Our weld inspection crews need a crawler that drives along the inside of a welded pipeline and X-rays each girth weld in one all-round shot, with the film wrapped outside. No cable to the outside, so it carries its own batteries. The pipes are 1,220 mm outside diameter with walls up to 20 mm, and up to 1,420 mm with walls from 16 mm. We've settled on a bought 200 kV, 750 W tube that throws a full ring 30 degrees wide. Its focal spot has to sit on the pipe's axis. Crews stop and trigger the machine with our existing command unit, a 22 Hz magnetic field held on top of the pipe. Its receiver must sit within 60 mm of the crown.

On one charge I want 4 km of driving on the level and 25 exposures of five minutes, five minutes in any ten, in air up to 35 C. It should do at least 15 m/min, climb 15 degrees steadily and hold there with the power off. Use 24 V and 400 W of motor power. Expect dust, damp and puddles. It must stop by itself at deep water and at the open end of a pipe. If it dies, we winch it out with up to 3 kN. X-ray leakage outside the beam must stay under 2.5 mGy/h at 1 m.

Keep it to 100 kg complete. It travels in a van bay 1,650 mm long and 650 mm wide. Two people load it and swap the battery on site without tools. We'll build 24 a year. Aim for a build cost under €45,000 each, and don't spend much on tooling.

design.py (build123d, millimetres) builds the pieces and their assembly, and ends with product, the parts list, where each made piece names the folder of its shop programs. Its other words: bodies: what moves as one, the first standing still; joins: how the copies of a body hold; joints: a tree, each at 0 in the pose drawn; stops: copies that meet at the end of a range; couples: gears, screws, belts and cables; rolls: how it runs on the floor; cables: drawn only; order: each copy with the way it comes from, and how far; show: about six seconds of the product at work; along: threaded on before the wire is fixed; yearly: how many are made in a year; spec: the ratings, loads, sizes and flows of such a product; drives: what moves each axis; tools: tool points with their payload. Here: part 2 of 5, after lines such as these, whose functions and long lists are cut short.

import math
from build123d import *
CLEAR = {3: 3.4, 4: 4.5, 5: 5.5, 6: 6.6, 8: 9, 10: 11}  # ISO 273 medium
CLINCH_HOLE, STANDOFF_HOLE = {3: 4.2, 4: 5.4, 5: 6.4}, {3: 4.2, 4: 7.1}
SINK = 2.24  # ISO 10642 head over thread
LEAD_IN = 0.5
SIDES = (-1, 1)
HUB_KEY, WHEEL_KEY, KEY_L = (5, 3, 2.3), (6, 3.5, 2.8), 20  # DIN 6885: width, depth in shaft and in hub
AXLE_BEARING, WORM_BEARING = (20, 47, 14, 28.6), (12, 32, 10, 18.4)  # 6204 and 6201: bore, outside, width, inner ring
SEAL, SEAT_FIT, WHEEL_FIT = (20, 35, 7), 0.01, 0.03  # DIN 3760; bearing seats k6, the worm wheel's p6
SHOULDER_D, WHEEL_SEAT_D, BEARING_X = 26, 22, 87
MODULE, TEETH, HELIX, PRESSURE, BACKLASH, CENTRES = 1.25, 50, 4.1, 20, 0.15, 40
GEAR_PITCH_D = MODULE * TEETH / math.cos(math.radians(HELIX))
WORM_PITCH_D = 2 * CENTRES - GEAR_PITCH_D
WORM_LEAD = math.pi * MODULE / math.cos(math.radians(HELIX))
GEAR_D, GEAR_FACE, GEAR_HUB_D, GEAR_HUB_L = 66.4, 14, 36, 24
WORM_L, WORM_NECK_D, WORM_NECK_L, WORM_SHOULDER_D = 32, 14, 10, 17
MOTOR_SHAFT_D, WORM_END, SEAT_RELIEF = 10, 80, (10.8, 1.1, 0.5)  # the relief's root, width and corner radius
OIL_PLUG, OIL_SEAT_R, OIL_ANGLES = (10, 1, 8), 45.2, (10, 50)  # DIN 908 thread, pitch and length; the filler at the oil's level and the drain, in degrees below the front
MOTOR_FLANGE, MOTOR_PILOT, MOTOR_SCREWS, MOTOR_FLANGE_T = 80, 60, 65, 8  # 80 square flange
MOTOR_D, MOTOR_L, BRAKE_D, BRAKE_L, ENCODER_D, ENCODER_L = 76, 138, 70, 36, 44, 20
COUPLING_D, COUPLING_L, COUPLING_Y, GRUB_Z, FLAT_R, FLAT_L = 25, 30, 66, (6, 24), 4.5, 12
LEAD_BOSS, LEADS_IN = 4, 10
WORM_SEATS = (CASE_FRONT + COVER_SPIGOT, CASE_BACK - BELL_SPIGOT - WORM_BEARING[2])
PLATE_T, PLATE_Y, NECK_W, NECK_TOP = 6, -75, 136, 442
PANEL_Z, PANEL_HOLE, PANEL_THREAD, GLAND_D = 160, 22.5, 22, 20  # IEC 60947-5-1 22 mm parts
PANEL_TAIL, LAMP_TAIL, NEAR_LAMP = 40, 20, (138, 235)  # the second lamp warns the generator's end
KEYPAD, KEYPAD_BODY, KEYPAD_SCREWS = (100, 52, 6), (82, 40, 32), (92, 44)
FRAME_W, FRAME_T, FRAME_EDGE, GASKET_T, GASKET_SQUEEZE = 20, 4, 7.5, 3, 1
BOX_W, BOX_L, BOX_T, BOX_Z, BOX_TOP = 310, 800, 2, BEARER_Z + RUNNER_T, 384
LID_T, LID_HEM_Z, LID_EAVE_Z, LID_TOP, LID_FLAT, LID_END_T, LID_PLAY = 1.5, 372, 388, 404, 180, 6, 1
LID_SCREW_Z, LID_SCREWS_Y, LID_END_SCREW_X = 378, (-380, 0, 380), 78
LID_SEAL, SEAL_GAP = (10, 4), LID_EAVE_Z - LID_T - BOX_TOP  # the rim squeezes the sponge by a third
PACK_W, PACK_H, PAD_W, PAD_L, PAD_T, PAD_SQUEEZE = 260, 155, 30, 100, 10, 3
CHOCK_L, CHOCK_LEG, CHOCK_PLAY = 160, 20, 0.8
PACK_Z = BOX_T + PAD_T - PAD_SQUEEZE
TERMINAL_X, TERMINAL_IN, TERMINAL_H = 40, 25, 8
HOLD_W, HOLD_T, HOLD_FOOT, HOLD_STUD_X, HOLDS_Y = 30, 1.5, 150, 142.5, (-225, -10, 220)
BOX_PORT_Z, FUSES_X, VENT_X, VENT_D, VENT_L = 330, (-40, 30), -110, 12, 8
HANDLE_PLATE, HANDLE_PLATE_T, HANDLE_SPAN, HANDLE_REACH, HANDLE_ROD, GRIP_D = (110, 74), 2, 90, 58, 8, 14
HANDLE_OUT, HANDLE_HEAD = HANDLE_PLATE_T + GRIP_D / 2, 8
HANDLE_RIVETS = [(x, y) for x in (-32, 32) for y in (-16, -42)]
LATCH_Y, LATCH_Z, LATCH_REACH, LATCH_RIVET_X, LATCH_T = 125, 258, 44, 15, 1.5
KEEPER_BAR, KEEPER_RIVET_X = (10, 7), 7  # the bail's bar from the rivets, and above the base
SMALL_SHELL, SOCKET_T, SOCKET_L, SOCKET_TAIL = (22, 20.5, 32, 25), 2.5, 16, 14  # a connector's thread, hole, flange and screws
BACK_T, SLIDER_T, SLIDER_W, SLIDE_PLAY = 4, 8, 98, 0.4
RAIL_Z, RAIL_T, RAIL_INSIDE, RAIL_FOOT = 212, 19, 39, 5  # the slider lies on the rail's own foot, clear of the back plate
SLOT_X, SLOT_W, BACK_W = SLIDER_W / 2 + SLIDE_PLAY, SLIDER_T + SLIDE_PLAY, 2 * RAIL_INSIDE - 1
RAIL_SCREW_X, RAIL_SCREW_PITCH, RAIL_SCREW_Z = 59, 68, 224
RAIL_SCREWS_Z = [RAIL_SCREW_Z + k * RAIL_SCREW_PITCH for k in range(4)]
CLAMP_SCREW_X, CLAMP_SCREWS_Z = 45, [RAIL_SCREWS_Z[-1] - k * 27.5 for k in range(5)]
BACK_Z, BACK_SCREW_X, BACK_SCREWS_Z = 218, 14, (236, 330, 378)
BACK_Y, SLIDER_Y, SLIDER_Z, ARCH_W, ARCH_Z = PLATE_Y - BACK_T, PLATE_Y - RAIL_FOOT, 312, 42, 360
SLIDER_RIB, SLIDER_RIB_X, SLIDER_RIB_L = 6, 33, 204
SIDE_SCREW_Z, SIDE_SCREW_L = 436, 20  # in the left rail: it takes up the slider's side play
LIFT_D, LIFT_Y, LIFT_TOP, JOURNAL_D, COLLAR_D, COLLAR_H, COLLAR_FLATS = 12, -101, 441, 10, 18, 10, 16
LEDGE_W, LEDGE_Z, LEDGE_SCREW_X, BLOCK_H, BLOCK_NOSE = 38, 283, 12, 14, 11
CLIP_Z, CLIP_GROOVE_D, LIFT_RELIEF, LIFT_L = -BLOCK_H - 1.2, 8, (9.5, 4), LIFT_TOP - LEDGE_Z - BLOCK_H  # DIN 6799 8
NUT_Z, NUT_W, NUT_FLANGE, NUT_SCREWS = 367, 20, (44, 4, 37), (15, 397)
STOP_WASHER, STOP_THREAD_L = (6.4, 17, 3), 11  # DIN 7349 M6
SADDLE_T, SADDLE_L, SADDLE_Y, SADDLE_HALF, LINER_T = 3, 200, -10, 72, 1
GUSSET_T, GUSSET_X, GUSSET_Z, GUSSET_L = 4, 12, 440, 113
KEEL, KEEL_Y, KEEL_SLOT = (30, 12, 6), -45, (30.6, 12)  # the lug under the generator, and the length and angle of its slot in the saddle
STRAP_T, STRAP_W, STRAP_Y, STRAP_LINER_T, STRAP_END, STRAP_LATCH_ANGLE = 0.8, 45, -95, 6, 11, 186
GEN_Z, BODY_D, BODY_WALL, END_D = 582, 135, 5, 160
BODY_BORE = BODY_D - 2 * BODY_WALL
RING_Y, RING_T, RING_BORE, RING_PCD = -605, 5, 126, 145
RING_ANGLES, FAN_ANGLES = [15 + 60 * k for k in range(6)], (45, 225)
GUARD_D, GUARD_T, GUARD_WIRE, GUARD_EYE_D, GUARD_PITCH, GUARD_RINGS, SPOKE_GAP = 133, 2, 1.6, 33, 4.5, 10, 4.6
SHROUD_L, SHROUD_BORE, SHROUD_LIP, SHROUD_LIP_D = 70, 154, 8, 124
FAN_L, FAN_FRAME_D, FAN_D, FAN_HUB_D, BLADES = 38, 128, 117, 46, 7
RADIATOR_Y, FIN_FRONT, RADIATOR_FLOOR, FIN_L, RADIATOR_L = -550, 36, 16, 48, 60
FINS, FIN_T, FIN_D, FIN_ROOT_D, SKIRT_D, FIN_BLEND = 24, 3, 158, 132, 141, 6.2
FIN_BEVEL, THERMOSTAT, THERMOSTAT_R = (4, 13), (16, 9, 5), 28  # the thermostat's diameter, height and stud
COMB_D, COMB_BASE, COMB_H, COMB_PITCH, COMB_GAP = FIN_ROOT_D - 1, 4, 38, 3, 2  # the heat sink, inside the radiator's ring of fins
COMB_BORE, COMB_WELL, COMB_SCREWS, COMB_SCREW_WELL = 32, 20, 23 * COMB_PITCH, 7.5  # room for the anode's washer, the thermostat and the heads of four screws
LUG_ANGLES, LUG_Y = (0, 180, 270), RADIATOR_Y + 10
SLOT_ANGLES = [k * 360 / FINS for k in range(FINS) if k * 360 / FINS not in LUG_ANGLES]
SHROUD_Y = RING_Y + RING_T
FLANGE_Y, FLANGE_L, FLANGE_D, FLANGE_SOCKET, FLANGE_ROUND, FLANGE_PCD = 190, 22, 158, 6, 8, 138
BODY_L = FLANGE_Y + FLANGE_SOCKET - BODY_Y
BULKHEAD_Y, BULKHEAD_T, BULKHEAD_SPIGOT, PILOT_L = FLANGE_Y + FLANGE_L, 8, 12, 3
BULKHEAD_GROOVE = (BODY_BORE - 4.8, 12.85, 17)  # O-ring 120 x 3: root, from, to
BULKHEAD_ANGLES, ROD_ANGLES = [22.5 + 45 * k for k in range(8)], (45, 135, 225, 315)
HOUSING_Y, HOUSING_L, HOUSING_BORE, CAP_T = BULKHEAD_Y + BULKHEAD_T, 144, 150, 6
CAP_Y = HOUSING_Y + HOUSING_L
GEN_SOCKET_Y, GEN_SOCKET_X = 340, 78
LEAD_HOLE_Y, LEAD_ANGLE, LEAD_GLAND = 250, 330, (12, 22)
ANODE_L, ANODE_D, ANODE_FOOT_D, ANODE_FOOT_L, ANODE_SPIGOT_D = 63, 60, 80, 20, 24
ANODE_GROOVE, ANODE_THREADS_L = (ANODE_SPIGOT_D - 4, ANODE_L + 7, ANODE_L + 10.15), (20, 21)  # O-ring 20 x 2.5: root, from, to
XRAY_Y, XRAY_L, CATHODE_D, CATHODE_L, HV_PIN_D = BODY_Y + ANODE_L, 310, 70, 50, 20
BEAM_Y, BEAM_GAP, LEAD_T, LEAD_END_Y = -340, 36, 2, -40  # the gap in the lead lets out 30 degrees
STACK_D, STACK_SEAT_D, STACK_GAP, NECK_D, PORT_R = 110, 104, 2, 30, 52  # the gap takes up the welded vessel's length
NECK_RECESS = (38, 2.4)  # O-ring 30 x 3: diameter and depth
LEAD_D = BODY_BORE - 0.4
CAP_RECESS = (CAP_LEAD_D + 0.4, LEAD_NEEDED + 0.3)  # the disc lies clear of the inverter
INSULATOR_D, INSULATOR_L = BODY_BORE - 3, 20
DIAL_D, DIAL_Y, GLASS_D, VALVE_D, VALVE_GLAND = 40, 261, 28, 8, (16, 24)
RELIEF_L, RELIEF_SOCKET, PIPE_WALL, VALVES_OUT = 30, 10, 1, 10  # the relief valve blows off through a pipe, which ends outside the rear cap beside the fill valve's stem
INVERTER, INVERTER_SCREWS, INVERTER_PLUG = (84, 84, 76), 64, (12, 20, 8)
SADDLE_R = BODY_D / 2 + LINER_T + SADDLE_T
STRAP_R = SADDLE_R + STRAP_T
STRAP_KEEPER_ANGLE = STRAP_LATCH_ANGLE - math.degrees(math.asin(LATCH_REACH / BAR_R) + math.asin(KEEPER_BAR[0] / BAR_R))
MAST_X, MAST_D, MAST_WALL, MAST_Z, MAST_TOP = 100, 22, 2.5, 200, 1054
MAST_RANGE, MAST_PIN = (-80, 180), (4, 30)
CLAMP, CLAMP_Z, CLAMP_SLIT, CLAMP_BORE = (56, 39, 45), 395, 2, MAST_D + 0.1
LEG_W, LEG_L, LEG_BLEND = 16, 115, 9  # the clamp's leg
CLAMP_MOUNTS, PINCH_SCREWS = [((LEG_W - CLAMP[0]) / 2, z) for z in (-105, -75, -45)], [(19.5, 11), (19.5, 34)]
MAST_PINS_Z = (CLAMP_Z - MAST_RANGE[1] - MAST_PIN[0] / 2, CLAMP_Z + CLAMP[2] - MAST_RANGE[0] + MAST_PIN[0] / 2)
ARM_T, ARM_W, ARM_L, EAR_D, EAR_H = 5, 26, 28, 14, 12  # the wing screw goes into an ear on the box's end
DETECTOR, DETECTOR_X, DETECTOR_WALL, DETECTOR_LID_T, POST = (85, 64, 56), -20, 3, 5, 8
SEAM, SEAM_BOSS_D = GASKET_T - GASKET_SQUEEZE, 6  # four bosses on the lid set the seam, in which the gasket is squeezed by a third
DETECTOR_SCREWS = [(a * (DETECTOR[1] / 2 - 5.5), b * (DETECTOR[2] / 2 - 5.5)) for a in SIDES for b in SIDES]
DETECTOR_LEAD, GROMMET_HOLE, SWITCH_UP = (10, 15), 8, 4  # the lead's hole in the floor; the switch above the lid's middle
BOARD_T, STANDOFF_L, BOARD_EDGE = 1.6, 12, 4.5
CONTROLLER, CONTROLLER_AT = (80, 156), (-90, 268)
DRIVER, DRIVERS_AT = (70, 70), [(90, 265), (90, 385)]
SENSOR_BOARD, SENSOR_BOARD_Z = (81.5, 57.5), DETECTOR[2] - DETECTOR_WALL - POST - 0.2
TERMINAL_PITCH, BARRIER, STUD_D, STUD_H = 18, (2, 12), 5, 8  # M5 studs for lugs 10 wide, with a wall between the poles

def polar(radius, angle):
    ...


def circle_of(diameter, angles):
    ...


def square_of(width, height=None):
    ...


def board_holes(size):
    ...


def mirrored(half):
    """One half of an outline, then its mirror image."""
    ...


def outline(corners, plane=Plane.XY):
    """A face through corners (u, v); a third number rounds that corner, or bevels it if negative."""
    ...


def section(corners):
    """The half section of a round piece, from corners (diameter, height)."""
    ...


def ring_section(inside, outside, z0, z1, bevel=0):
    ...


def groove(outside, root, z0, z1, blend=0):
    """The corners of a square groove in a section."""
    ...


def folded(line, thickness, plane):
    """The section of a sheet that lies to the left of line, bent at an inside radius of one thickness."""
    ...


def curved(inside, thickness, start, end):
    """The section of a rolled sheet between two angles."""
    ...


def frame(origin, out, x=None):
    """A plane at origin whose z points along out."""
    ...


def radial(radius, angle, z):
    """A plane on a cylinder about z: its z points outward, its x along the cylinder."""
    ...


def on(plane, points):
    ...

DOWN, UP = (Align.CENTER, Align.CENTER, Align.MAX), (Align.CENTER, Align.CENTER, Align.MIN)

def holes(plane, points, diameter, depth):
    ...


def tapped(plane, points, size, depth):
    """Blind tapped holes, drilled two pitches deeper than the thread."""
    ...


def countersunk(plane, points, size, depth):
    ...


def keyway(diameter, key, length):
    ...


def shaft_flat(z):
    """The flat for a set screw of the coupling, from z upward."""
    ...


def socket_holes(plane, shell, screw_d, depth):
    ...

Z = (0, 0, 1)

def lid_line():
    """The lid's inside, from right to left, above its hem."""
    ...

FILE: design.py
def make_lid_end():
    with BuildPart() as part:
        extrude(outline([(x, z, 2 if z else 0) for x, z in lid_line()]), LID_END_T / 2, both=True)
        tapped(frame((0, LID_TOP - LID_T - LID_HEM_Z, 0), (0, 1, 0)), [(s * LID_END_SCREW_X, 0) for s in SIDES], 3, 8)
    return part.part


def make_battery_strap():
    with BuildPart() as part:
        leg, top = PACK_W / 2 + HOLD_T, PACK_Z + PACK_H - BOX_T
        extrude(folded(mirrored([(-HOLD_FOOT - 1, 0), (-leg, 0), (-leg, top)]), HOLD_T, Plane.XZ), HOLD_W / 2, both=True)
        holes(Plane.XY.offset(HOLD_T), [(s * (HOLD_STUD_X), 0) for s in SIDES], CLEAR[5], HOLD_T)
    return part.part


def make_battery_chock():
    with BuildPart() as part:
        extrude(folded([(0, CHOCK_LEG), (0, 0), (CHOCK_LEG, 0)], BOX_T, Plane.YZ), CHOCK_L / 2, both=True)
    return part.part


def make_battery_pad():  # closed-cell sponge
    with BuildPart() as part:
        with BuildSketch():
            RectangleRounded(PAD_W, PAD_L, 5)
        extrude(amount=PAD_T)
    return part.part


# ================================================================ height slide: flat pieces lie with v as the height and z toward the viewer
def make_back_plate():
    with BuildPart() as part:
        extrude(outline(mirrored([(BACK_W / 2, BACK_Z, 1), (BACK_W / 2, NECK_TOP, 1)])), BACK_T, dir=Z)
        face = Plane.XY.offset(BACK_T)
        countersunk(face, [(s * BACK_SCREW_X, z) for s in SIDES for z in BACK_SCREWS_Z], 4, BACK_T)
        holes(face, [(s * LEDGE_SCREW_X, LEDGE_Z + BLOCK_H / 2) for s in SIDES], CLEAR[5], BACK_T)
    return part.part


def make_right_rail():  # the clamp screws squeeze the slider between its lip and its foot, so none of their force reaches the rail screws
    with BuildPart() as part:
        lip = RAIL_FOOT + SLOT_W
        profile = [(RAIL_INSIDE, 0), (NECK_W / 2, 0), (NECK_W / 2, RAIL_T, -1), (RAIL_INSIDE, RAIL_T, -1), *groove(RAIL_INSIDE, SLOT_X, lip, RAIL_FOOT)]
        extrude(outline(profile, Plane.XZ.offset(-RAIL_Z)), NECK_TOP - RAIL_Z, dir=(0, 1, 0))
        face = Plane.XY.offset(RAIL_T)
        holes(face, [(RAIL_SCREW_X, z) for z in RAIL_SCREWS_Z], CLEAR[6], RAIL_T)
        holes(face, [(CLAMP_SCREW_X, z) for z in CLAMP_SCREWS_Z], 5, RAIL_T - lip)
    return part.part


def make_left_rail():
    with BuildPart() as part:
        add(mirror(make_right_rail(), Plane.YZ, mode=Mode.PRIVATE))
        holes(frame((-NECK_W / 2, SIDE_SCREW_Z, RAIL_FOOT + SLOT_W / 2), (-1, 0, 0)), [(0, 0)], 5, NECK_W / 2 - SLOT_X)
    return part.part


def make_slider():
    with BuildPart() as part:
        horn = GEN_Z - math.sqrt(SADDLE_R**2 - (SLIDER_W / 2 - 3) ** 2)
        with BuildSketch():
            add(outline(mirrored([(ARCH_W / 2, ARCH_Z, 5), (ARCH_W / 2, SLIDER_Z, 1), (SLIDER_W / 2, SLIDER_Z, -1), (SLIDER_W / 2, horn)])))
            with Locations((0, GEN_Z)):
                Circle(SADDLE_R, mode=Mode.SUBTRACT)
        extrude(amount=SLIDER_T)
        holes(Plane.XY.offset(SLIDER_T), [(s * NUT_SCREWS[0], NUT_SCREWS[1]) for s in SIDES], 5, SLIDER_T)
    return part.part


def make_slider_rib():
    with BuildPart() as part:
        Box(SLIDER_RIB, SLIDER_RIB, SLIDER_RIB_L, align=UP)
    return part.part


KEEL_CUT = (270 - KEEL_SLOT[1] / 2, 270 + KEEL_SLOT[1] / 2, SADDLE_Y - KEEL_Y - KEEL_SLOT[0] / 2, SADDLE_Y - KEEL_Y + KEEL_SLOT[0] / 2)  # two angles, and two lengths along the saddle


def cradle(inside, thickness):
    """The saddle or its liner, with the slot that sets the generator lengthwise."""
    with BuildPart() as part:
        extrude(curved(inside, thickness, 270 - SADDLE_HALF, 270 + SADDLE_HALF), SADDLE_L, dir=Z)
        extrude(Pos(0, 0, KEEL_CUT[2]) * curved(inside - 1, thickness + 2, *KEEL_CUT[:2]), KEEL_SLOT[0], dir=Z, mode=Mode.SUBTRACT)
    return part.part


def make_saddle():
    return cradle(SADDLE_R - SADDLE_T, SADDLE_T)


def make_saddle_liner():
    return cradle(BODY_D / 2, LINER_T)


def make_gusset():  # u runs forward from the slider; the strap passes through the notch
    with BuildPart() as part:
        top = GEN_Z - math.sqrt(SADDLE_R**2 - GUSSET_X**2) - GUSSET_Z
        notch = SLIDER_Y - SLIDER_T - STRAP_Y - 1
        extrude(outline([(0, 0), (10, 0, 2), (GUSSET_L, top - 8, 2), (GUSSET_L, top), (notch + STRAP_W + 2, top), (notch + STRAP_W + 2, top - 3, 1), (notch, top - 3, 1), (notch, top), (0, top)]), GUSSET_T, dir=Z)
    return part.part


STRAP_RIVETS = [(angle, STRAP_W / 2 + s * x) for angle, x in ((STRAP_LATCH_ANGLE, LATCH_RIVET_X), (STRAP_KEEPER_ANGLE, KEEPER_RIVET_X)) for s in SIDES]


def make_strap():
    with BuildPart() as part:
        extrude(curved(SADDLE_R, STRAP_T, STRAP_LATCH_ANGLE - STRAP_END, 360 + STRAP_KEEPER_ANGLE + STRAP_END), STRAP_W, dir=Z)
        for angle, z in STRAP_RIVETS:
            holes(radial(STRAP_R + 1, angle, z), [(0, 0)], 3.1, 3)
    return part.part


def make_strap_liner():  # sponge rubber, squeezed by a third when the latch is shut
    with BuildPart() as part:
        extrude(curved(SADDLE_R - STRAP_LINER_T, STRAP_LINER_T, SADDLE_HALF - 88, STRAP_KEEPER_ANGLE - 4), STRAP_W, dir=Z)
    return part.part


def make_ledge():
    with BuildPart() as part:
        back = BACK_Y - LIFT_Y
        extrude(outline(mirrored([(LEDGE_W / 2, back), (LEDGE_W / 2, -BLOCK_NOSE, 2)])), BLOCK_H, dir=Z)
        Hole(JOURNAL_D / 2)
        chamfer([e for e in part.edges().filter_by(GeomType.CIRCLE).group_by(Axis.Z)[-1] if abs(e.radius - JOURNAL_D / 2) < 0.01], LEAD_IN)
        tapped(frame((0, back, BLOCK_H / 2), (0, 1, 0)), [(s * LEDGE_SCREW_X, 0) for s in SIDES], 5, 12)
    return part.part


NUT_BACK = SLIDER_Y - SLIDER_T - LIFT_Y


def make_lift_nut():
    with BuildPart() as part:
        width, thickness, height = NUT_FLANGE
        back = Plane.XZ.offset(-NUT_BACK)
        extrude(outline(mirrored([(width / 2, 0, 2), (width / 2, height, 2)]), back), thickness, dir=(0, -1, 0))
        extrude(outline(mirrored([(NUT_W / 2, 0), (NUT_W / 2, BLOCK_H)]), back), NUT_BACK + BLOCK_NOSE, dir=(0, -1, 0))
        holes(Plane.XY.offset(BLOCK_H), [(0, 0)], LIFT_D, BLOCK_H)
        holes(back.offset(thickness), [(s * NUT_SCREWS[0], NUT_SCREWS[1] - NUT_Z) for s in SIDES], CLEAR[5], thickness)
    return part.part


def make_lift_screw():
    with BuildPart() as part:
        journal, relief, start = JOURNAL_D - 0.06, LIFT_RELIEF[0], COLLAR_H + LIFT_RELIEF[1]
        revolve(section([(0, CLIP_Z - 3), (journal, CLIP_Z - 3, -LEAD_IN), *groove(journal, CLIP_GROOVE_D, CLIP_Z - 0.05, CLIP_Z + 1.05), (journal, 0), (COLLAR_D, 0, -LEAD_IN),
                         (COLLAR_D, COLLAR_H, -LEAD_IN), (relief, COLLAR_H), (relief, start), (LIFT_D, start), (LIFT_D, LIFT_L, -1), (0, LIFT_L)]), Axis.Z)
        with PolarLocations((COLLAR_FLATS + COLLAR_D) / 2, 6):  # a hexagon for a 16 spanner
            Box(COLLAR_D, COLLAR_D, COLLAR_H, align=UP, mode=Mode.SUBTRACT)
        tapped(Plane.XY.offset(LIFT_L), [(0, 0)], 6, STOP_THREAD_L)
    return part.part


# ================================================================ generator: each piece has z = 0 at its rear and +z toward the fan
def make_generator_tube():
    with BuildPart() as part:
        revolve(ring_section(BODY_BORE, BODY_D, 0, BODY_L), Axis.Z)
    return part.part


def make_keel():  # its bevels lead it into the saddle's slot
    with BuildPart() as part:
        length, depth, thickness = KEEL
        land = LINER_T + SADDLE_T + 1
        extrude(outline(mirrored([(length / 2, 0), (length / 2, -land), (length / 2 - depth + land, -depth)])), thickness / 2, both=True)
    return part.part


def make_window_ring():  # spaces the two lead sleeves, and so sets the beam's width
    with BuildPart() as part:
        revolve(ring_section(LEAD_D - 2 * LEAD_T, LEAD_D, 0, BEAM_GAP, LEAD_IN), Axis.Z)
    return part.part


def fin_gap(root, blend, end=END_D / 2 + 10):
    """The room between two fins, on +x, from root outward."""
    side = lambda x: x * math.tan(math.pi / FINS) - FIN_T / 2 / math.cos(math.pi / FINS)
    return [(root, -side(root), blend), (end, -side(end)), (end, side(end)), (root, side(root), blend)]


def make_radiator(fins=True):  # closes the vessel, and carries the heat sink on its deck
    with BuildPart() as part:
        floor, deck, heel = RADIATOR_L - FIN_FRONT - RADIATOR_FLOOR, RADIATOR_L - FIN_FRONT, RADIATOR_L - FIN_L
        step, seat = RADIATOR_L - (SHROUD_Y + SHROUD_L - RADIATOR_Y), SHROUD_BORE - 0.2
        revolve(section([(BODY_D + 0.3, 0, -LEAD_IN), (SKIRT_D, 0), (SKIRT_D, heel), (FIN_D - 2 * FIN_BEVEL[0], heel), (FIN_D, heel + FIN_BEVEL[1]), (FIN_D, step), (seat, step), (seat, RADIATOR_L, -1), (FIN_ROOT_D, RADIATOR_L),
                         (FIN_ROOT_D, deck), (ANODE_SPIGOT_D, deck), (ANODE_SPIGOT_D, floor, -2), (BODY_D + 0.3, floor)]), Axis.Z)
        if fins:
            front = Plane.XY.offset(RADIATOR_L)
            for root, blend, depth in ((FIN_ROOT_D / 2 - 8, 0, FIN_FRONT), (SKIRT_D / 2 + 0.1, FIN_BLEND, FIN_L)):
                gap = outline(fin_gap(root, blend), front)
                for angle in SLOT_ANGLES:
                    extrude(gap.rotate(Axis.Z, angle), depth, dir=(0, 0, -1), mode=Mode.SUBTRACT)
            for angle in LUG_ANGLES:
                holes(radial(seat / 2, angle, RADIATOR_L - (LUG_Y - RADIATOR_Y)), [(0, 0)], 4, (seat - FIN_ROOT_D) / 2 + 1)
            tapped(Plane.XY.offset(deck), square_of(COMB_SCREWS), 4, 9.5)
            tapped(Plane.XY.offset(deck), [(0, THERMOSTAT_R)], 4, THERMOSTAT[2] + 2)
    return part.part


COMB_SLOTS = [0, *(s * (k + 0.5) * COMB_PITCH for k in range(math.ceil(COMB_D / 2 / COMB_PITCH)) for s in SIDES)]  # the middle fin makes way for the thermostat's lead


def make_heat_sink(fins=True):  # bedded in thermal paste; with the radiator 0.33 m2 and about 14 W/K, which holds ten minutes at 750 W under 90 C in air of 35 C
    with BuildPart() as part:
        revolve(ring_section(COMB_BORE, COMB_D, 0, COMB_H), Axis.Z)
        if fins:
            top = Plane.XY.offset(COMB_H)
            holes(top, [(0, THERMOSTAT_R)], COMB_WELL, COMB_H)
            holes(top, square_of(COMB_SCREWS), COMB_SCREW_WELL, COMB_H - COMB_BASE)
            holes(top, square_of(COMB_SCREWS), CLEAR[4], COMB_H)
            with Locations(*[(x, 0, COMB_BASE) for x in COMB_SLOTS]):
                Box(COMB_GAP, COMB_D, COMB_H, align=UP, mode=Mode.SUBTRACT)
    return part.part


def make_shroud():
    with BuildPart() as part:
        lip = SHROUD_L - SHROUD_LIP
        revolve(section([(SHROUD_BORE, 0, -LEAD_IN), (END_D, 0, -LEAD_IN), (END_D, SHROUD_L, -LEAD_IN), (SHROUD_LIP_D, SHROUD_L), (SHROUD_LIP_D, lip), (SHROUD_BORE, lip)]), Axis.Z)
        holes(Plane.XY.offset(SHROUD_L), circle_of(RING_PCD, RING_ANGLES), 4, SHROUD_LIP)
        holes(Plane.XY.offset(SHROUD_L), circle_of(RING_PCD, FAN_ANGLES), CLEAR[4], SHROUD_LIP)
        for angle in LUG_ANGLES:
            holes(radial(END_D / 2, angle, SHROUD_Y + SHROUD_L - LUG_Y), [(0, 0)], CLEAR[4], 4)
    return part.part


def make_fan_ring():
    with BuildPart() as part:
        revolve(section([(GUARD_D + 0.4, 0), (END_D, 0, -LEAD_IN), (END_D, RING_T, -LEAD_IN), (RING_BORE, RING_T, -LEAD_IN), (RING_BORE, GUARD_T), (GUARD_D + 0.4, GUARD_T)]), Axis.Z)
        countersunk(Plane.XY.offset(RING_T), circle_of(RING_PCD, (*RING_ANGLES, *FAN_ANGLES)), 4, RING_T)
    return part.part


def make_rear_flange():
    with BuildPart() as part:
        floor = FLANGE_L - FLANGE_SOCKET
        revolve(section([(BODY_BORE, 0, -1), (FLANGE_D, 0, -LEAD_IN), (FLANGE_D, FLANGE_L, FLANGE_ROUND), (BODY_D + 0.3, FLANGE_L, -LEAD_IN), (BODY_D + 0.3, floor), (BODY_BORE, floor)]), Axis.Z)
        tapped(frame((0, 0, 0), (0, 0, -1)), circle_of(FLANGE_PCD, BULKHEAD_ANGLES), 5, 10.5)
    return part.part


PORTS = circle_of(2 * PORT_R, (90, 0, 270))  # fill valve, gauge, relief valve

def make_bulkhead():
    with BuildPart() as part:
        pilot, spigot, end = HOUSING_BORE - 0.1, BODY_BORE - 0.3, BULKHEAD_T + BULKHEAD_SPIGOT
        revolve(section([(NECK_D + 0.2, -PILOT_L), (pilot, -PILOT_L, -LEAD_IN), (pilot, 0), (END_D, 0, -LEAD_IN), (END_D, BULKHEAD_T, -LEAD_IN), (spigot, BULKHEAD_T),
                         *groove(spigot, *BULKHEAD_GROOVE), (spigot, end, -1), (NECK_RECESS[0], end), (NECK_RECESS[0], end - NECK_RECESS[1]), (NECK_D + 0.2, end - NECK_RECESS[1])]), Axis.Z)
        holes(Plane.XY.offset(BULKHEAD_T), circle_of(FLANGE_PCD, BULKHEAD_ANGLES), CLEAR[5], BULKHEAD_T + PILOT_L)
        holes(Plane.XY.offset(BULKHEAD_T), circle_of(FLANGE_PCD, ROD_ANGLES), 5, BULKHEAD_T + PILOT_L)
        holes(Plane.XY.offset(end), PORTS, 10, end + PILOT_L)
    return part.part


def make_rear_housing():
    with BuildPart() as part:
        revolve(ring_section(HOUSING_BORE, END_D, 0, HOUSING_L, LEAD_IN), Axis.Z)
        seat, window = radial(GEN_SOCKET_X, 180, CAP_Y - GEN_SOCKET_Y), radial(GEN_SOCKET_X, 0, CAP_Y - DIAL_Y)
        with Locations(seat, window):
            Box(SMALL_SHELL[2] + 2, END_D, 5, align=UP, mode=Mode.SUBTRACT)
        socket_holes(seat, SMALL_SHELL, 3, 8)
        holes(window, [(0, 0)], GLASS_D, 8)  # the gauge is read through it
        holes(radial(END_D / 2, LEAD_ANGLE, CAP_Y - LEAD_HOLE_Y), [(0, 0)], LEAD_GLAND[0], 6)
    return part.part


def make_rear_cap():
    with BuildPart() as part:
        inside, (recess, depth) = CAP_T + PILOT_L, CAP_RECESS
        revolve(section([(0, 0), (END_D, 0, -1), (END_D, CAP_T, -LEAD_IN), (HOUSING_BORE - 0.1, CAP_T), (HOUSING_BORE - 0.1, inside, -LEAD_IN),
                         (recess, inside, -LEAD_IN), (recess, inside - depth), (0, inside - depth)]), Axis.Z)
        holes(Plane.XY.offset(inside), circle_of(FLANGE_PCD, ROD_ANGLES) + square_of(INVERTER_SCREWS), CLEAR[5], inside)
        holes(Plane.XY.offset(inside), PORTS[::2], VALVE_GLAND[0], inside)
        holes(Plane.XY.offset(inside), PORTS[1:2], VENT_D, inside)  # a vent, so that a gas leak can't fill the housing
    return part.part


VALVES_L = CAP_Y + CAP_T + VALVE_GLAND[1] + VALVES_OUT - HOUSING_Y - PILOT_L  # from the bulkhead
PIPE_L = VALVES_L - RELIEF_L + RELIEF_SOCKET


def make_relief_pipe():
    with BuildPart() as part:
        revolve(ring_section(VALVE_D - 2 * PIPE_WALL, VALVE_D, 0, PIPE_L), Axis.Z)
    return part.part


def make_anode_block():  # alone carries the X-ray tube, and takes its heat to the radiator
    with BuildPart() as part:
        spigot, end = ANODE_SPIGOT_D - 0.1, ANODE_L + RADIATOR_FLOOR - 0.5
        revolve(section([(0, 0), (ANODE_D, 0), (ANODE_FOOT_D, ANODE_L - ANODE_FOOT_L), (ANODE_FOOT_D, ANODE_L, -LEAD_IN), (spigot, ANODE_L), *groove(spigot, *ANODE_GROOVE), (spigot, end, -1.5), (0, end)]), Axis.Z)
        tapped(Plane.XY.offset(end), [(0, 0)], 10, ANODE_THREADS_L[1])
        tapped(frame((0, 0, 0), (0, 0, -1)), [(0, 0)], 12, ANODE_THREADS_L[0])
    return part.part


def make_insulator_ring():  # pressed on the multiplier's earthed can, clear of the high voltage, it steadies the can in the tube
    with BuildPart() as part:
        revolve(ring_section(STACK_SEAT_D - 0.1, INSULATOR_D, 0, INSULATOR_L, 1), Axis.Z)
    return part.part


# ================================================================ mast and detector
def make_mast():
    with BuildPart() as part:
        revolve(ring_section(MAST_D - 2 * MAST_WALL, MAST_D, 0, MAST_TOP - MAST_Z), Axis.Z)
        holes(radial(MAST_D / 2, 90, -MAST_Z), [(z, 0) for z in MAST_PINS_Z], MAST_PIN[0], MAST_D)
    return part.part


def make_mast_arm():
    with BuildPart() as part:
        with BuildSketch():
            SlotCenterPoint((-ARM_L / 2, 0), (0, 0), ARM_W)
        extrude(amount=ARM_T)
        holes(Plane.XY.offset(ARM_T), [(-ARM_L, 0)], CLEAR[5], ARM_T)
    return part.part


def clamp_side():
    """The clamp from the front: its head, and the leg that stands on the near plate."""
    half, leg = CLAMP[0] / 2, LEG_W - CLAMP[0] / 2
    return [(-half, -LEG_L, 2), (leg, -LEG_L, 2), (leg, 0, LEG_BLEND), (half, 0, 2), (half, CLAMP[2], 2), (-half, CLAMP[2], 2)]


def make_mast_clamp():
    with BuildPart() as part:
        extrude(outline(clamp_side(), Plane.XZ), CLAMP[1] / 2, both=True)
        holes(Plane.XY.offset(CLAMP[2]), [(0, 0)], CLAMP_BORE, CLAMP[2] + LEG_BLEND)
        chamfer([e for e in part.edges().filter_by(GeomType.CIRCLE).group_by(Axis.Z)[-1] if e.radius > MAST_D / 2], LEAD_IN)
        Box(CLAMP[0], CLAMP_SLIT, CLAMP[2], align=(Align.MIN, Align.CENTER, Align.MIN), mode=Mode.SUBTRACT)
        front = Plane.XZ.offset(CLAMP[1] / 2)
        holes(front, CLAMP_MOUNTS, CLEAR[6], CLAMP[1])
        holes(front, PINCH_SCREWS, CLEAR[6], CLAMP[1] / 2)
        holes(front, PINCH_SCREWS, 6, CLAMP[1])
    return part.part


WING_X = MAST_X - ARM_L - DETECTOR_X
DETECTOR_MOUTH = Plane((0, 0, DETECTOR[2] / 2), (0, -1, 0), (-1, 0, 0))


def detector_room(play=0):
    """The box's mouth between its walls and its corner posts, less a play all round."""
    u, v = (size / 2 - DETECTOR_WALL - play for size in DETECTOR[1:])
    return outline(mirrored([(u - POST, -v), (u - POST, POST - v), (u, POST - v), (u, v - POST), (u - POST, v - POST), (u - POST, v)]))


def make_detector_box():
    with BuildPart() as part:
        length, width, height = DETECTOR
        room = detector_room()
        Box(*DETECTOR, align=(Align.MIN, Align.CENTER, Align.MIN))
        fillet(part.edges().filter_by(Axis.X), 2)
        with BuildSketch(DETECTOR_MOUTH):  # corner posts, and the ledges on which the board slides in
            add(room)
            with Locations(*[(s * (width / 2 - DETECTOR_WALL), SENSOR_BOARD_Z - BOARD_T - 1.2 - height / 2) for s in SIDES]):
                Rectangle(5, 2, mode=Mode.SUBTRACT)
        extrude(amount=DETECTOR_WALL - length, mode=Mode.SUBTRACT)
        with Locations((WING_X, 0)):
            Cylinder(EAR_D / 2, EAR_H, align=UP)
            Box(WING_X - length, EAR_D, EAR_H, align=(Align.MAX, Align.CENTER, Align.MIN))
        holes(Plane.XY.offset(10), [(WING_X, 0)], 6, 10)
        holes(Plane.XY.offset(DETECTOR_WALL), [DETECTOR_LEAD], GROMMET_HOLE, DETECTOR_WALL)
        holes(DETECTOR_MOUTH, DETECTOR_SCREWS, 4, 7)
    return part.part


def make_detector_lid():
    with BuildPart() as part:
        with BuildSketch():
            RectangleRounded(*DETECTOR[1:], 2)
        extrude(amount=DETECTOR_LID_T)
        fillet(part.edges().group_by(Axis.Z)[-1], 1)
        extrude(detector_room(0.3), SEAM, dir=(0, 0, -1))  # locates the gasket, and keeps the board in its slot
        with Locations(*DETECTOR_SCREWS):
            Cylinder(SEAM_BOSS_D / 2, SEAM, align=DOWN)
        with Locations((0, SWITCH_UP, DETECTOR_LID_T - DETECTOR_WALL)):
            Box(24, 16, DETECTOR_LID_T, align=DOWN, mode=Mode.SUBTRACT)
        holes(Plane.XY.offset(DETECTOR_LID_T), [(0, SWITCH_UP)], 6.2, DETECTOR_LID_T)
        holes(Plane.XY.offset(DETECTOR_LID_T), DETECTOR_SCREWS, CLEAR[3], DETECTOR_LID_T + SEAM)
    return part.part


def make_detector_gasket():  # closed-cell EPDM sponge
    with BuildPart() as part:
        with BuildSketch():
            RectangleRounded(*DETECTOR[1:], 2)
        extrude(amount=GASKET_T)
        extrude(detector_room(), GASKET_T, dir=Z, mode=Mode.SUBTRACT)
        holes(Plane.XY.offset(GASKET_T), DETECTOR_SCREWS, SEAM_BOSS_D + 0.4, GASKET_T)
    return part.part


def bare_board(size, mounted=True):
    with BuildPart() as part:
        Box(*size, BOARD_T, align=UP)
        if mounted:
            holes(Plane.XY.offset(BOARD_T), board_holes(size), 3.2, BOARD_T)
    return part.part


def make_controller_board():
    return bare_board(CONTROLLER)


def make_driver_board():
    return bare_board(DRIVER)


def make_sensor_board():
    return bare_board(SENSOR_BOARD, mounted=False)


# ================================================================ bought parts
def hexagon(across_flats, z0, z1, mode=Mode.ADD):
    with BuildSketch(Plane.XY.offset(z0)) as sketch:
        RegularPolygon(across_flats / 2, 6, major_radius=False)
    extrude(sketch.sketch, z1 - z0, mode=mode)


def shank(size, length, top=0):
    revolve(section([(0, top), (size, top), (size, -length, -min(0.12 * size, 0.6)), (0, -length)]), Axis.Z)


def make_cap_screw(size, length):
    head, key = {3: (5.5, 2.5), 4: (7, 3), 5: (8.5, 4), 6: (10, 5), 8: (13, 6), 10: (16, 8)}[size]
    with BuildPart() as part:
        revolve(section([(0, 0), (head, 0), (head, size, -size / 10), (0, size)]), Axis.Z)
        shank(size, length)
        hexagon(key, 0.45 * size, size, Mode.SUBTRACT)
    return part.part


def make_button_screw(size, length):
    head, high, key = {3: (5.7, 1.65, 2), 4: (7.6, 2.2, 2.5), 5: (9.5, 2.75, 3), 6: (10.5, 3.3, 4)}[size]
    with BuildPart() as part:
        with BuildSketch(Plane.XZ):
            with BuildLine():
                Polyline((0.24 * head, high), (0, high), (0, 0), (head / 2, 0), (head / 2, 0.15 * high))
                RadiusArc((head / 2, 0.15 * high), (0.24 * head, high), -0.55 * head)
            make_face()
        revolve(axis=Axis.Z)
        shank(size, length)
        hexagon(key, 0.4 * high, high, Mode.SUBTRACT)
    return part.part


def make_sunk_screw(size, length):
    with BuildPart() as part:
        Cone(size / 2, SINK * size / 2, (SINK - 1) * size / 2, align=DOWN)
        shank(size, length)
        hexagon(0.625 * size, -0.44 * size, 0, Mode.SUBTRACT)
    return part.part


def make_nut(size, across_flats, height):
    with BuildPart() as part:
        hexagon(across_flats, 0, height)
        Hole(size / 2)
    return part.part


def make_lock_nut(size):
    across_flats, body, high = {4: (7, 3.8, 5), 5: (8, 4.7, 6.2)}[size]
    with BuildPart() as part:
        hexagon(across_flats, 0, body)
        Cylinder(across_flats / 2 - 0.3, high, align=UP)
        Hole(size / 2)
    return part.part


def make_dome_nut():
    with BuildPart() as part:
        hexagon(8, 0, 4)
        revolve(section([(0, 4), (7.6, 4), (7.6, 10, 3.6), (0, 10)]), Axis.Z)
        holes(Plane.XY.offset(6), [(0, 0)], 5, 6)
    return part.part


def make_ring(inside, outside, height, bevel=0):
    with BuildPart() as part:
        revolve(ring_section(inside, outside, 0, height, bevel), Axis.Z)
    return part.part


def make_spring_pin(size, length):
    with BuildPart() as part:
        revolve(section([(0.6 * size, 0), (size, 0, -size / 10), (size, length, -size / 10), (0.6 * size, length)]), Axis.Z)
        Box(size, size / 10, length, align=(Align.MIN, Align.CENTER, Align.MIN), mode=Mode.SUBTRACT)
    return part.part


def make_rod(size, length):
    with BuildPart() as part:
        shank(size, length)
    return part.part


def make_stud(size):
    with BuildPart() as part:
        revolve(section([(0, 0), (size, 0), (size, 12, -0.12 * size), (0, 12)]), Axis.Z)
    return part.part


def make_insert(size, length):
    with BuildPart() as part:
        revolve(ring_section(size, size + 1, -length, 0), Axis.Z)
    return part.part


def make_clinch_nut(size):
    body, high = {3: (6.3, 1.5), 4: (7.9, 2), 5: (8.7, 2)}[size]
    with BuildPart() as part:
        revolve(section([(size, -0.9), (CLINCH_HOLE[size], -0.9), (CLINCH_HOLE[size], 0), (body, 0), (body, high), (size, high)]), Axis.Z)
    return part.part


def make_rivet(size, grip):
    with BuildPart() as part:
        head, high = 0.875 * size, 0.6 * size
        with BuildSketch(Plane.XZ):
            with BuildLine():
                RadiusArc((0, high), (head, 0), (head**2 + high**2) / (2 * high))
                Polyline((head, 0), (size / 2, 0), (size / 2, -grip), (head, -grip))
                RadiusArc((head, -grip), (0, -grip - high), (head**2 + high**2) / (2 * high))
                Line((0, -grip - high), (0, high))
            make_face()
        revolve(axis=Axis.Z)
    return part.part


def make_o_ring(bore, cord):
    with BuildPart() as part:
        Torus((bore + cord) / 2, cord / 2)
    return part.part


def make_e_clip():
    with BuildPart() as part:
        revolve(ring_section(8, 16, 0, 1), Axis.Z)
        Box(10, 7, 1, align=(Align.MIN, Align.CENTER, Align.MIN), mode=Mode.SUBTRACT)
    return part.part


def make_lid_seal():  # stuck round the inside of the lid, over the box's rim
    with BuildPart() as part:
        width, thickness = LID_SEAL
        roof = lid_line()[1:-1]
        extrude(outline(roof + [(x, z - thickness) for x, z in roof[::-1]], Plane.XZ), BOX_L / 2, both=True)
        Box(BOX_W - 2 * width, BOX_L - 2 * width, LID_TOP - LID_HEM_Z, align=UP, mode=Mode.SUBTRACT)
    return part.part


def make_key(key):
    with BuildPart() as part:
        with BuildSketch():
            SlotOverall(KEY_L, key[0])
        extrude(amount=key[0])
    return part.part


def make_wing_screw():
    with BuildPart() as part:
        Cone(5, 4, 6.5, align=UP)
        shank(5, 12)
        extrude(outline(mirrored([(3, 2), (13, 7, 2), (11, 13, 2), (3, 6)]), Plane.XZ), 1, both=True)
    return part.part


def make_set_screw():
    with BuildPart() as part:
        shank(5, 8)
        hexagon(2.5, -3, 0, Mode.SUBTRACT)
    return part.part


def worm_gap(reach):
    """Half the gap between two turns of the worm, at a distance from its axis."""
    return WORM_LEAD / 4 + (reach - WORM_PITCH_D / 2) * math.tan(math.radians(PRESSURE))


def make_worm():  # single start, right hand
    with BuildPart() as part:
        seat, tip, half, neck = WORM_BEARING[0] + SEAT_FIT, WORM_PITCH_D + 2 * MODULE, WORM_L / 2, WORM_L / 2 + WORM_NECK_L
        front, back, width = *WORM_SEATS, WORM_BEARING[2]
        root, relief, blend = SEAT_RELIEF
        revolve(section([(0, front), (seat, front, -LEAD_IN), *groove(seat, root, front + width - relief, front + width, blend)[:3], (WORM_SHOULDER_D, front + width, -0.3), (WORM_SHOULDER_D, -neck), (WORM_NECK_D, -neck, 1), (WORM_NECK_D, -half, 1),
                         (tip, -half), (tip, half), (WORM_NECK_D, half, 1), (WORM_NECK_D, neck, 1), (WORM_SHOULDER_D, neck), (WORM_SHOULDER_D, back, -0.3),
                         *groove(seat, root, back, back + relief, blend)[1:], (seat, back + width, -LEAD_IN), (MOTOR_SHAFT_D, back + width), (MOTOR_SHAFT_D, WORM_END, -LEAD_IN), (0, WORM_END)]), Axis.Z)
        shaft_flat(WORM_END - FLAT_L)
        inner, outer = (WORM_PITCH_D / 2 + s * 1.25 * MODULE for s in SIDES)
        gap = outline([(r, s * worm_gap(r)) for r, s in ((inner, -1), (outer, -1), (outer, 1), (inner, 1))], Plane.XZ)
        turn = Solid.sweep(gap.face(), Edge.make_helix(WORM_LEAD, WORM_LEAD, WORM_PITCH_D / 2), is_frenet=True)
        for k in range(-5, 5):
            add(turn.moved(Pos(0, 0, (k + 0.25) * WORM_LEAD)), mode=Mode.SUBTRACT)
    return part.part


def wheel_gap(z):
    """The room that the worm's thread sweeps between two teeth of the wheel, at height z; it lies on +x."""
    tip = WORM_PITCH_D / 2 + 1.25 * MODULE

    def flank(radius, side):
        angles = []
        for turn in (k / 2 for k in range(-60, 61)):
            x, y = polar(radius, turn)
            reach = math.hypot(CENTRES - x, z)
            along = WORM_LEAD * math.atan2(z, CENTRES - x) / math.tau + side * (WORM_LEAD / 2 - worm_gap(reach) + BACKLASH / 2)
            angles += [side * (turn - math.degrees(2 * (y - along) / GEAR_PITCH_D))] * (reach < tip + 0.001)
        return polar(radius, side * max(angles))

    root = CENTRES - math.sqrt(tip**2 - z**2)
    flanks = [[flank(root + depth * MODULE, s) for depth in (0, 1.2, 2.5)] for s in SIDES]
    with BuildSketch(Plane.XY.offset(z)) as sketch:
        with BuildLine():
            for points in flanks:
                ThreePointArc(*points)
            for k in (0, 2):
                Line(flanks[0][k], flanks[1][k])
        make_face()
    return sketch.sketch


def make_worm_wheel():  # throated round the worm, so that the teeth bear along lines: 270 MPa at the rated torque and 380 at peak (ISO/TR 14521)
    with BuildPart() as gap:
        loft([wheel_gap(k * (GEAR_FACE + 0.4) / 4) for k in range(-2, 3)])
    with BuildPart() as part:
        Cylinder(GEAR_D / 2, GEAR_FACE)
        Torus(CENTRES, WORM_PITCH_D / 2 - MODULE, mode=Mode.SUBTRACT)
        with PolarLocations(0, TEETH):
            add(gap.part, mode=Mode.SUBTRACT)
        revolve(ring_section(0, GEAR_HUB_D, -GEAR_HUB_L / 2, GEAR_HUB_L / 2, LEAD_IN), Axis.Z)
        Hole(WHEEL_SEAT_D / 2)
        chamfer([e for e in part.edges().filter_by(GeomType.CIRCLE) if abs(e.radius - WHEEL_SEAT_D / 2) < 0.01], LEAD_IN)
        keyway(WHEEL_SEAT_D, WHEEL_KEY, GEAR_HUB_L)
    return part.part


def make_oil_plug():
    with BuildPart() as part:
        revolve(ring_section(0, OIL_PLUG[0] + 4, 0, 4, LEAD_IN), Axis.Z)
        shank(OIL_PLUG[0], OIL_PLUG[2])
        hexagon(5, -1, 4, Mode.SUBTRACT)
    return part.part


def make_headed_plug(hole, length, head):
    """A blanking plug, vent or sight glass: a shank under a round head."""
    with BuildPart() as part:
        revolve(section([(0, head), (hole + 4, head, 1), (hole + 4, 0), (hole, 0), (hole, -length, -LEAD_IN), (0, -length)]), Axis.Z)
    return part.part


def make_coupling():
    with BuildPart() as part:
        revolve(ring_section(MOTOR_SHAFT_D, COUPLING_D, 0, COUPLING_L, LEAD_IN), Axis.Z)
        holes(radial(COUPLING_D / 2, 90, 0), [(z, 0) for z in GRUB_Z], 5, COUPLING_D / 2)
    return part.part


def lead_boss(diameter, z):
    """Where a lead leaves the motor unit, on top."""
    with Locations(radial(diameter / 2 - 2, 270, z)):
        Cylinder(5, LEAD_BOSS + 2, align=UP)


def make_motor():
    with BuildPart() as part:
        with BuildSketch():
            RectangleRounded(MOTOR_FLANGE, MOTOR_FLANGE, 8)
        extrude(amount=MOTOR_FLANGE_T)
        revolve(section([(0, -3), (MOTOR_PILOT - 0.04, -3, -LEAD_IN), (MOTOR_PILOT - 0.04, 0), (MOTOR_D, 0), (MOTOR_D, MOTOR_L, -2), (0, MOTOR_L)]), Axis.Z)
        Hole((MOTOR_SHAFT_D + 0.1) / 2)
        holes(Plane.XY.offset(MOTOR_L - 20), [(0, 0)], 48.6, MOTOR_L - 40)
        holes(Plane.XY.offset(MOTOR_FLANGE_T), square_of(MOTOR_SCREWS), CLEAR[5], MOTOR_FLANGE_T)
        lead_boss(MOTOR_D, MOTOR_L - LEADS_IN)
    return part.part


def make_motor_rotor():
    with BuildPart() as part:
        revolve(ring_section(0, MOTOR_SHAFT_D, -24, MOTOR_L + BRAKE_L + ENCODER_L - 5, LEAD_IN), Axis.Z)
        revolve(ring_section(0, 48, 20.2, MOTOR_L - 20.2), Axis.Z)
        shaft_flat(-24)
    return part.part


def make_brake():
    with BuildPart() as part:
        revolve(ring_section(MOTOR_SHAFT_D + 1, BRAKE_D, 0, BRAKE_L, 1), Axis.Z)
        lead_boss(BRAKE_D, BRAKE_L - LEADS_IN)
    return part.part


def make_encoder():
    with BuildPart() as part:
        revolve(ring_section(0, ENCODER_D, 0, ENCODER_L, 1), Axis.Z)
        holes(Plane.XY.offset(ENCODER_L - 4), [(0, 0)], MOTOR_SHAFT_D + 1, ENCODER_L)
        lead_boss(ENCODER_D, ENCODER_L - LEADS_IN)
    return part.part


def make_handle_plate():
    with BuildPart() as part:
        with BuildSketch():
            with Locations((0, HANDLE_HEAD - HANDLE_PLATE[1] / 2)):
                RectangleRounded(*HANDLE_PLATE, 5)
        extrude(amount=HANDLE_PLATE_T)
        for s in SIDES:  # knuckles, each with a ledge that stops the bail at a right angle
            with Locations((s * (HANDLE_SPAN / 2 - 14), 0, 0)):
                Box(14, HANDLE_ROD + 4, HANDLE_OUT, align=UP)
            with Locations((s * (HANDLE_SPAN / 2 - 14), 0, HANDLE_OUT)):
                Cylinder(HANDLE_ROD / 2 + 2, 14, rotation=(0, 90, 0))
            with Locations((s * HANDLE_SPAN / 2, HANDLE_ROD / 2 + 1, 0)):
                Box(10, 2, HANDLE_OUT + 8, align=UP)
        holes(frame((HANDLE_SPAN / 2 - 6, 0, HANDLE_OUT), (1, 0, 0)), [(0, 0)], HANDLE_ROD + 0.3, HANDLE_SPAN - 12)
        holes(Plane.XY.offset(HANDLE_PLATE_T), HANDLE_RIVETS, 4.1, HANDLE_PLATE_T)
    return part.part


def bent_wire(corners, diameter, radius):
    with BuildLine() as path:
        FilletPolyline(*corners, radius=radius)
    sweep(Face(Wire.make_circle(diameter / 2, Plane(path.line @ 0, z_dir=path.line % 0))), path.wire())


def make_handle_bail():
    with BuildPart() as part:
        bent_wire(mirrored([(HANDLE_SPAN / 2 - 20, 0), (HANDLE_SPAN / 2, 0), (HANDLE_SPAN / 2, -HANDLE_REACH)]), HANDLE_ROD, 5)
    return part.part


def make_latch(drop):
    """A toggle latch, shut past its centre; its bail's bar lies drop above the base."""
    with BuildPart() as part:
        with BuildSketch():
            RectangleRounded(2 * LATCH_RIVET_X + 10, 16, 3)
        extrude(amount=LATCH_T)
        extrude(outline([(16, LATCH_T), (16, 11, 3), (2, 11), (-32, 3.5), (-32, LATCH_T)], Plane.YZ), 8, both=True)
        bent_wire(mirrored([(5, 6, 7), (10.5, 6, 7), (10.5, LATCH_REACH, drop)]), 3, 2.5)
        holes(Plane.XY.offset(LATCH_T), [(s * LATCH_RIVET_X, 0) for s in SIDES], 3.1, LATCH_T)
    return part.part


def make_keeper():
    with BuildPart() as part:
        bar, high = KEEPER_BAR
        with Locations((0, -5)):
            Box(2 * KEEPER_RIVET_X + 10, 20, LATCH_T, align=UP)
        extrude(outline([(-bar - 5, 0), (-bar - 1.5, 0), (-bar - 1.5, high + 1.6), (-bar + 1.5, high + 1.6), (-bar + 1.5, high + 3.5), (-bar - 5, high + 3.5, 2)], Plane.YZ), 6, both=True)
        holes(Plane.XY.offset(LATCH_T), [(s * KEEPER_RIVET_X, 0) for s in SIDES], 3.1, LATCH_T)
    return part.part


def make_socket(shell):
    size, hole, flange, screws = shell
    with BuildPart() as part:
        with BuildSketch():
            RectangleRounded(flange, flange, 3)
        extrude(amount=SOCKET_T)
        Cylinder(size / 2, SOCKET_L, align=UP)
        Cylinder(hole / 2 - 0.25, SOCKET_TAIL, align=DOWN)
        holes(Plane.XY.offset(SOCKET_T), square_of(screws), CLEAR[3], SOCKET_T)
    return part.part


PLUG_D, PLUG_L, PLUG_CLAMP_Z, ELBOW_Z, ELBOW_L = 26, 70, 62, 32, 32


def make_plug():
    size = SMALL_SHELL[0]
    with BuildPart() as part:
        revolve(section([(size, 5), (PLUG_D + 1, 5, -1), (PLUG_D + 1, 22, -1), (PLUG_D - 2, 22), (PLUG_D - 2, 46), (PLUG_D, 46), (PLUG_D, 52, -1), (17, 52), (17, PLUG_L, -1), (0, PLUG_L), (0, SOCKET_L), (size, SOCKET_L)]), Axis.Z)
        with Locations((0, 0, PLUG_CLAMP_Z)):  # cable clamp, and the heads of its two screws
            Box(9, PLUG_D + 2, 8)
        with Locations(*on(radial(4.5, 180, PLUG_CLAMP_Z), [(0, s * (PLUG_D / 2 - 2)) for s in SIDES])):
            Cylinder(2.75, 2, align=UP)
    return part.part


def make_elbow_plug(size):
    with BuildPart() as part:
        revolve(section([(size, 5), (size + 5, 5, -1), (size + 5, 20, -1), (size + 2, 20), (size + 2, ELBOW_Z + 11, 6), (0, ELBOW_Z + 11), (0, SOCKET_L), (size, SOCKET_L)]), Axis.Z)
        with Locations(frame((0, 0, ELBOW_Z), (0, 1, 0))):
            Cylinder(9, ELBOW_L, align=UP)
    return part.part


def make_panel_part(head, high, knob=None, tail=PANEL_TAIL):
    """A 22 mm panel part: its head, and its threaded barrel behind the panel."""
    with BuildPart() as part:
        revolve(section([(0, -tail), (PANEL_THREAD - 2, -tail), (PANEL_THREAD - 2, -16), (PANEL_THREAD, -16), (PANEL_THREAD, 0), (28, 0), (28, 4), (head, 4), (head, high, 3), (0, high)]), Axis.Z)
        if knob:
            with Locations((0, 0, high)):
                Box(*knob, align=UP)
    return part.part


def make_keypad():
    with BuildPart() as part:
        with BuildSketch():
            RectangleRounded(*KEYPAD[:2], 3)
        extrude(amount=KEYPAD[2])
        Box(*KEYPAD_BODY, align=DOWN)
        with Locations((0, 11, KEYPAD[2])):  # display
            Box(70, 16, 1, align=DOWN, mode=Mode.SUBTRACT)
        with Locations((0, -11, KEYPAD[2])):  # keys
            with GridLocations(18, 11, 4, 2):
                Box(14, 8, 1, align=UP)
        holes(Plane.XY.offset(KEYPAD[2]), square_of(*KEYPAD_SCREWS), CLEAR[3], KEYPAD[2])
    return part.part


def make_barrel_sensor(size, tail, head, lens=0):
    """A threaded sensor with a collar; a lens, if it has one, looks down."""
    with BuildPart() as part:
        revolve(section([(0, -tail), (size, -tail, -LEAD_IN), (size, 0), (size + 5, 0), (size + 5, 3), (size, 3), (size, head, 1), (0, head)]), Axis.Z)
        if lens:
            holes(radial(size / 2, 270, head - size / 2), [(0, 0)], lens, 3)
    return part.part


GLAND_L = (14, 28)


def make_tube_plug():
    with BuildPart() as part:
        bore = MAST_D - 2 * MAST_WALL + 0.5  # over the ribs
        revolve(section([(0, -3), (MAST_D, -3, 1), (MAST_D, 0), (bore, 0), (bore, 9, -1), (bore - 4, 9), (bore - 4, 0), (0, 0)]), Axis.Z)
    return part.part


def make_gland():
    with BuildPart() as part:
        revolve(section([(0, -GLAND_L[0]), (GLAND_D, -GLAND_L[0]), (GLAND_D, 0), (24, 0), (24, GLAND_L[1], 4), (0, GLAND_L[1])]), Axis.Z)
        hexagon(25, 0, 5)
        Hole(6.2)
    return part.part


def make_small_gland(size, high, bore):
    with BuildPart() as part:
        revolve(section([(0, -8), (size, -8), (size, 5.5), (size + 4.7, 5.5), (size + 4.7, high - 6), (size, high), (0, high)]), Axis.Z)
        hexagon(size + 3, 0, 3.5)
        Hole(bore / 2)
    return part.part


def make_grommet(hole, panel, bore, leads=((0, 0),)):
    with BuildPart() as part:
        lip, high = hole + 3, 1.5
        revolve(section([(0, high), (lip, high, 0.7), (lip, 0), (hole, 0), (hole, -panel), (lip, -panel), (lip, -panel - high, 0.7), (0, -panel - high)]), Axis.Z)
        holes(Plane.XY.offset(high), leads, bore, panel + 2 * high)
    return part.part


CLIP_REACH, CLIP_UP = 13, 3.5


def make_cable_clip():
    with BuildPart() as part:
        with Locations((-3.5, 0)):
            Box(19, 12, 1, align=UP)
        with Locations((-CLIP_REACH, 0, CLIP_UP)):
            Cylinder(CLIP_UP, 12, rotation=(90, 0, 0))
            Cylinder(CLIP_UP - 1, 12, rotation=(90, 0, 0), mode=Mode.SUBTRACT)
        holes(Plane.XY.offset(1), [(0, 0)], CLEAR[5], 1)
    return part.part


def make_toggle_switch():
    with BuildPart() as part:
        with Locations((0, 0, -3)):
            Box(13, 8, 10, align=DOWN)
        with Locations((0, 0, -13)):
            Box(10, 0.8, 5.1, align=DOWN)
        revolve(section([(0, -3), (6, -3), (6, 5), (2.7, 5), (3.2, 14.8, 1.3), (0, 14.8)]), Axis.Z)
    return part.part


def make_eared_block(size, ears, studs, barriers=()):
    """A contactor, terminal block or inclinometer: two ears for M4 studs, its terminals on top, and walls along x between them."""
    with BuildPart() as part:
        Box(*size, align=UP)
        Box(ears + 10, 12, 3, align=UP)
        holes(Plane.XY.offset(3), [(s * ears / 2, 0) for s in SIDES], CLEAR[4], 3)
        with Locations(*[(x, y, size[2]) for x, y in studs]):
            Cylinder(STUD_D / 2, STUD_H, align=UP)
        for y in barriers:
            with Locations((0, y, size[2])):
                Box(size[0], *BARRIER, align=UP)
    return part.part


def make_pack(length):
    with BuildPart() as part:
        Box(PACK_W, length, PACK_H, align=UP)
        fillet(part.edges().filter_by(Axis.Z), 6)
        with Locations(*[(s * TERMINAL_X, length / 2 - TERMINAL_IN, PACK_H) for s in SIDES]):
            Cylinder(8, TERMINAL_H, align=UP)
    return part.part


def make_guard():
    with BuildPart() as part:
        revolve(ring_section(SHROUD_LIP_D, GUARD_D, 0, GUARD_T), Axis.Z)
        with Locations((0, 0, GUARD_T / 2)):
            for k in range(GUARD_RINGS):
                Torus(GUARD_EYE_D / 2 + k * GUARD_PITCH, GUARD_WIRE / 2)
        start, end = GUARD_EYE_D / 2 - 1.2, RING_BORE / 2 - 0.3
        for angle in ROD_ANGLES:
            with Locations(*on(radial(start, angle, GUARD_T - 0.2), [(0, s * SPOKE_GAP / 2) for s in SIDES])):
                Box(GUARD_WIRE, GUARD_WIRE - 0.4, end - start, align=UP)
    return part.part


def make_fan_frame():
    with BuildPart() as part:
        with BuildSketch(Plane.XY.offset(FAN_L - 10)):
            SlotOverall(RING_PCD + 8, 8, rotation=FAN_ANGLES[0])
        extrude(amount=10)
        Cylinder(FAN_FRAME_D / 2, FAN_L, align=UP)
        Hole(FAN_D / 2 + 1)
        for angle in ROD_ANGLES[:2]:
            Box(FAN_D + 4, 5, 3, rotation=(0, 0, angle), align=UP)
        Cylinder(FAN_HUB_D / 2, 4, align=UP)
        Cylinder(FAN_HUB_D / 2 - 4, FAN_L - 8, align=UP)
        holes(Plane.XY.offset(FAN_L), circle_of(RING_PCD, FAN_ANGLES), 4, 10)
    return part.part


def make_fan_impeller():
    with BuildPart() as part:
        revolve(section([(FAN_HUB_D - 7.8, 4.2), (FAN_HUB_D, 4.2), (FAN_HUB_D, FAN_L - 1, 2), (0, FAN_L - 1), (0, FAN_L - 7.8), (FAN_HUB_D - 7.8, FAN_L - 7.8)]), Axis.Z)
        root = FAN_HUB_D / 2 - 3.5
        span = FAN_D / 2 - root - 1
        for k in range(BLADES):
            blade = Plane(Location(radial(root, k * 360 / BLADES, FAN_L / 2 + 1)) * Rot(0, 0, 50) * Rot(90, 0, 0))
            extrude(outline([(-9, 1), (9, 1), (20, span, 6), (-20, span, 6)], blade), 0.75, both=True)
    return part.part

def make_xray_tube():
    with BuildPart() as part:
        window = XRAY_L - (BEAM_Y - XRAY_Y)
        revolve(section([(0, -20), (HV_PIN_D, -20, -1), (HV_PIN_D, 0), (CATHODE_D, 0, -1), (CATHODE_D, CATHODE_L), (80, CATHODE_L), (80, window - 40, 8), (50, window - 40), (50, window + 40), (ANODE_D, window + 40),
                         (ANODE_D, XRAY_L), (12, XRAY_L), (12, XRAY_L + 16, -1), (0, XRAY_L + 16)]), Axis.Z)
    return part.part


STACK_Y = BULKHEAD_Y - BULKHEAD_SPIGOT
STACK_L, CAN_L, NECK_L = STACK_Y - XRAY_Y - XRAY_L - STACK_GAP, STACK_Y - LEAD_END_Y - STACK_GAP, 35
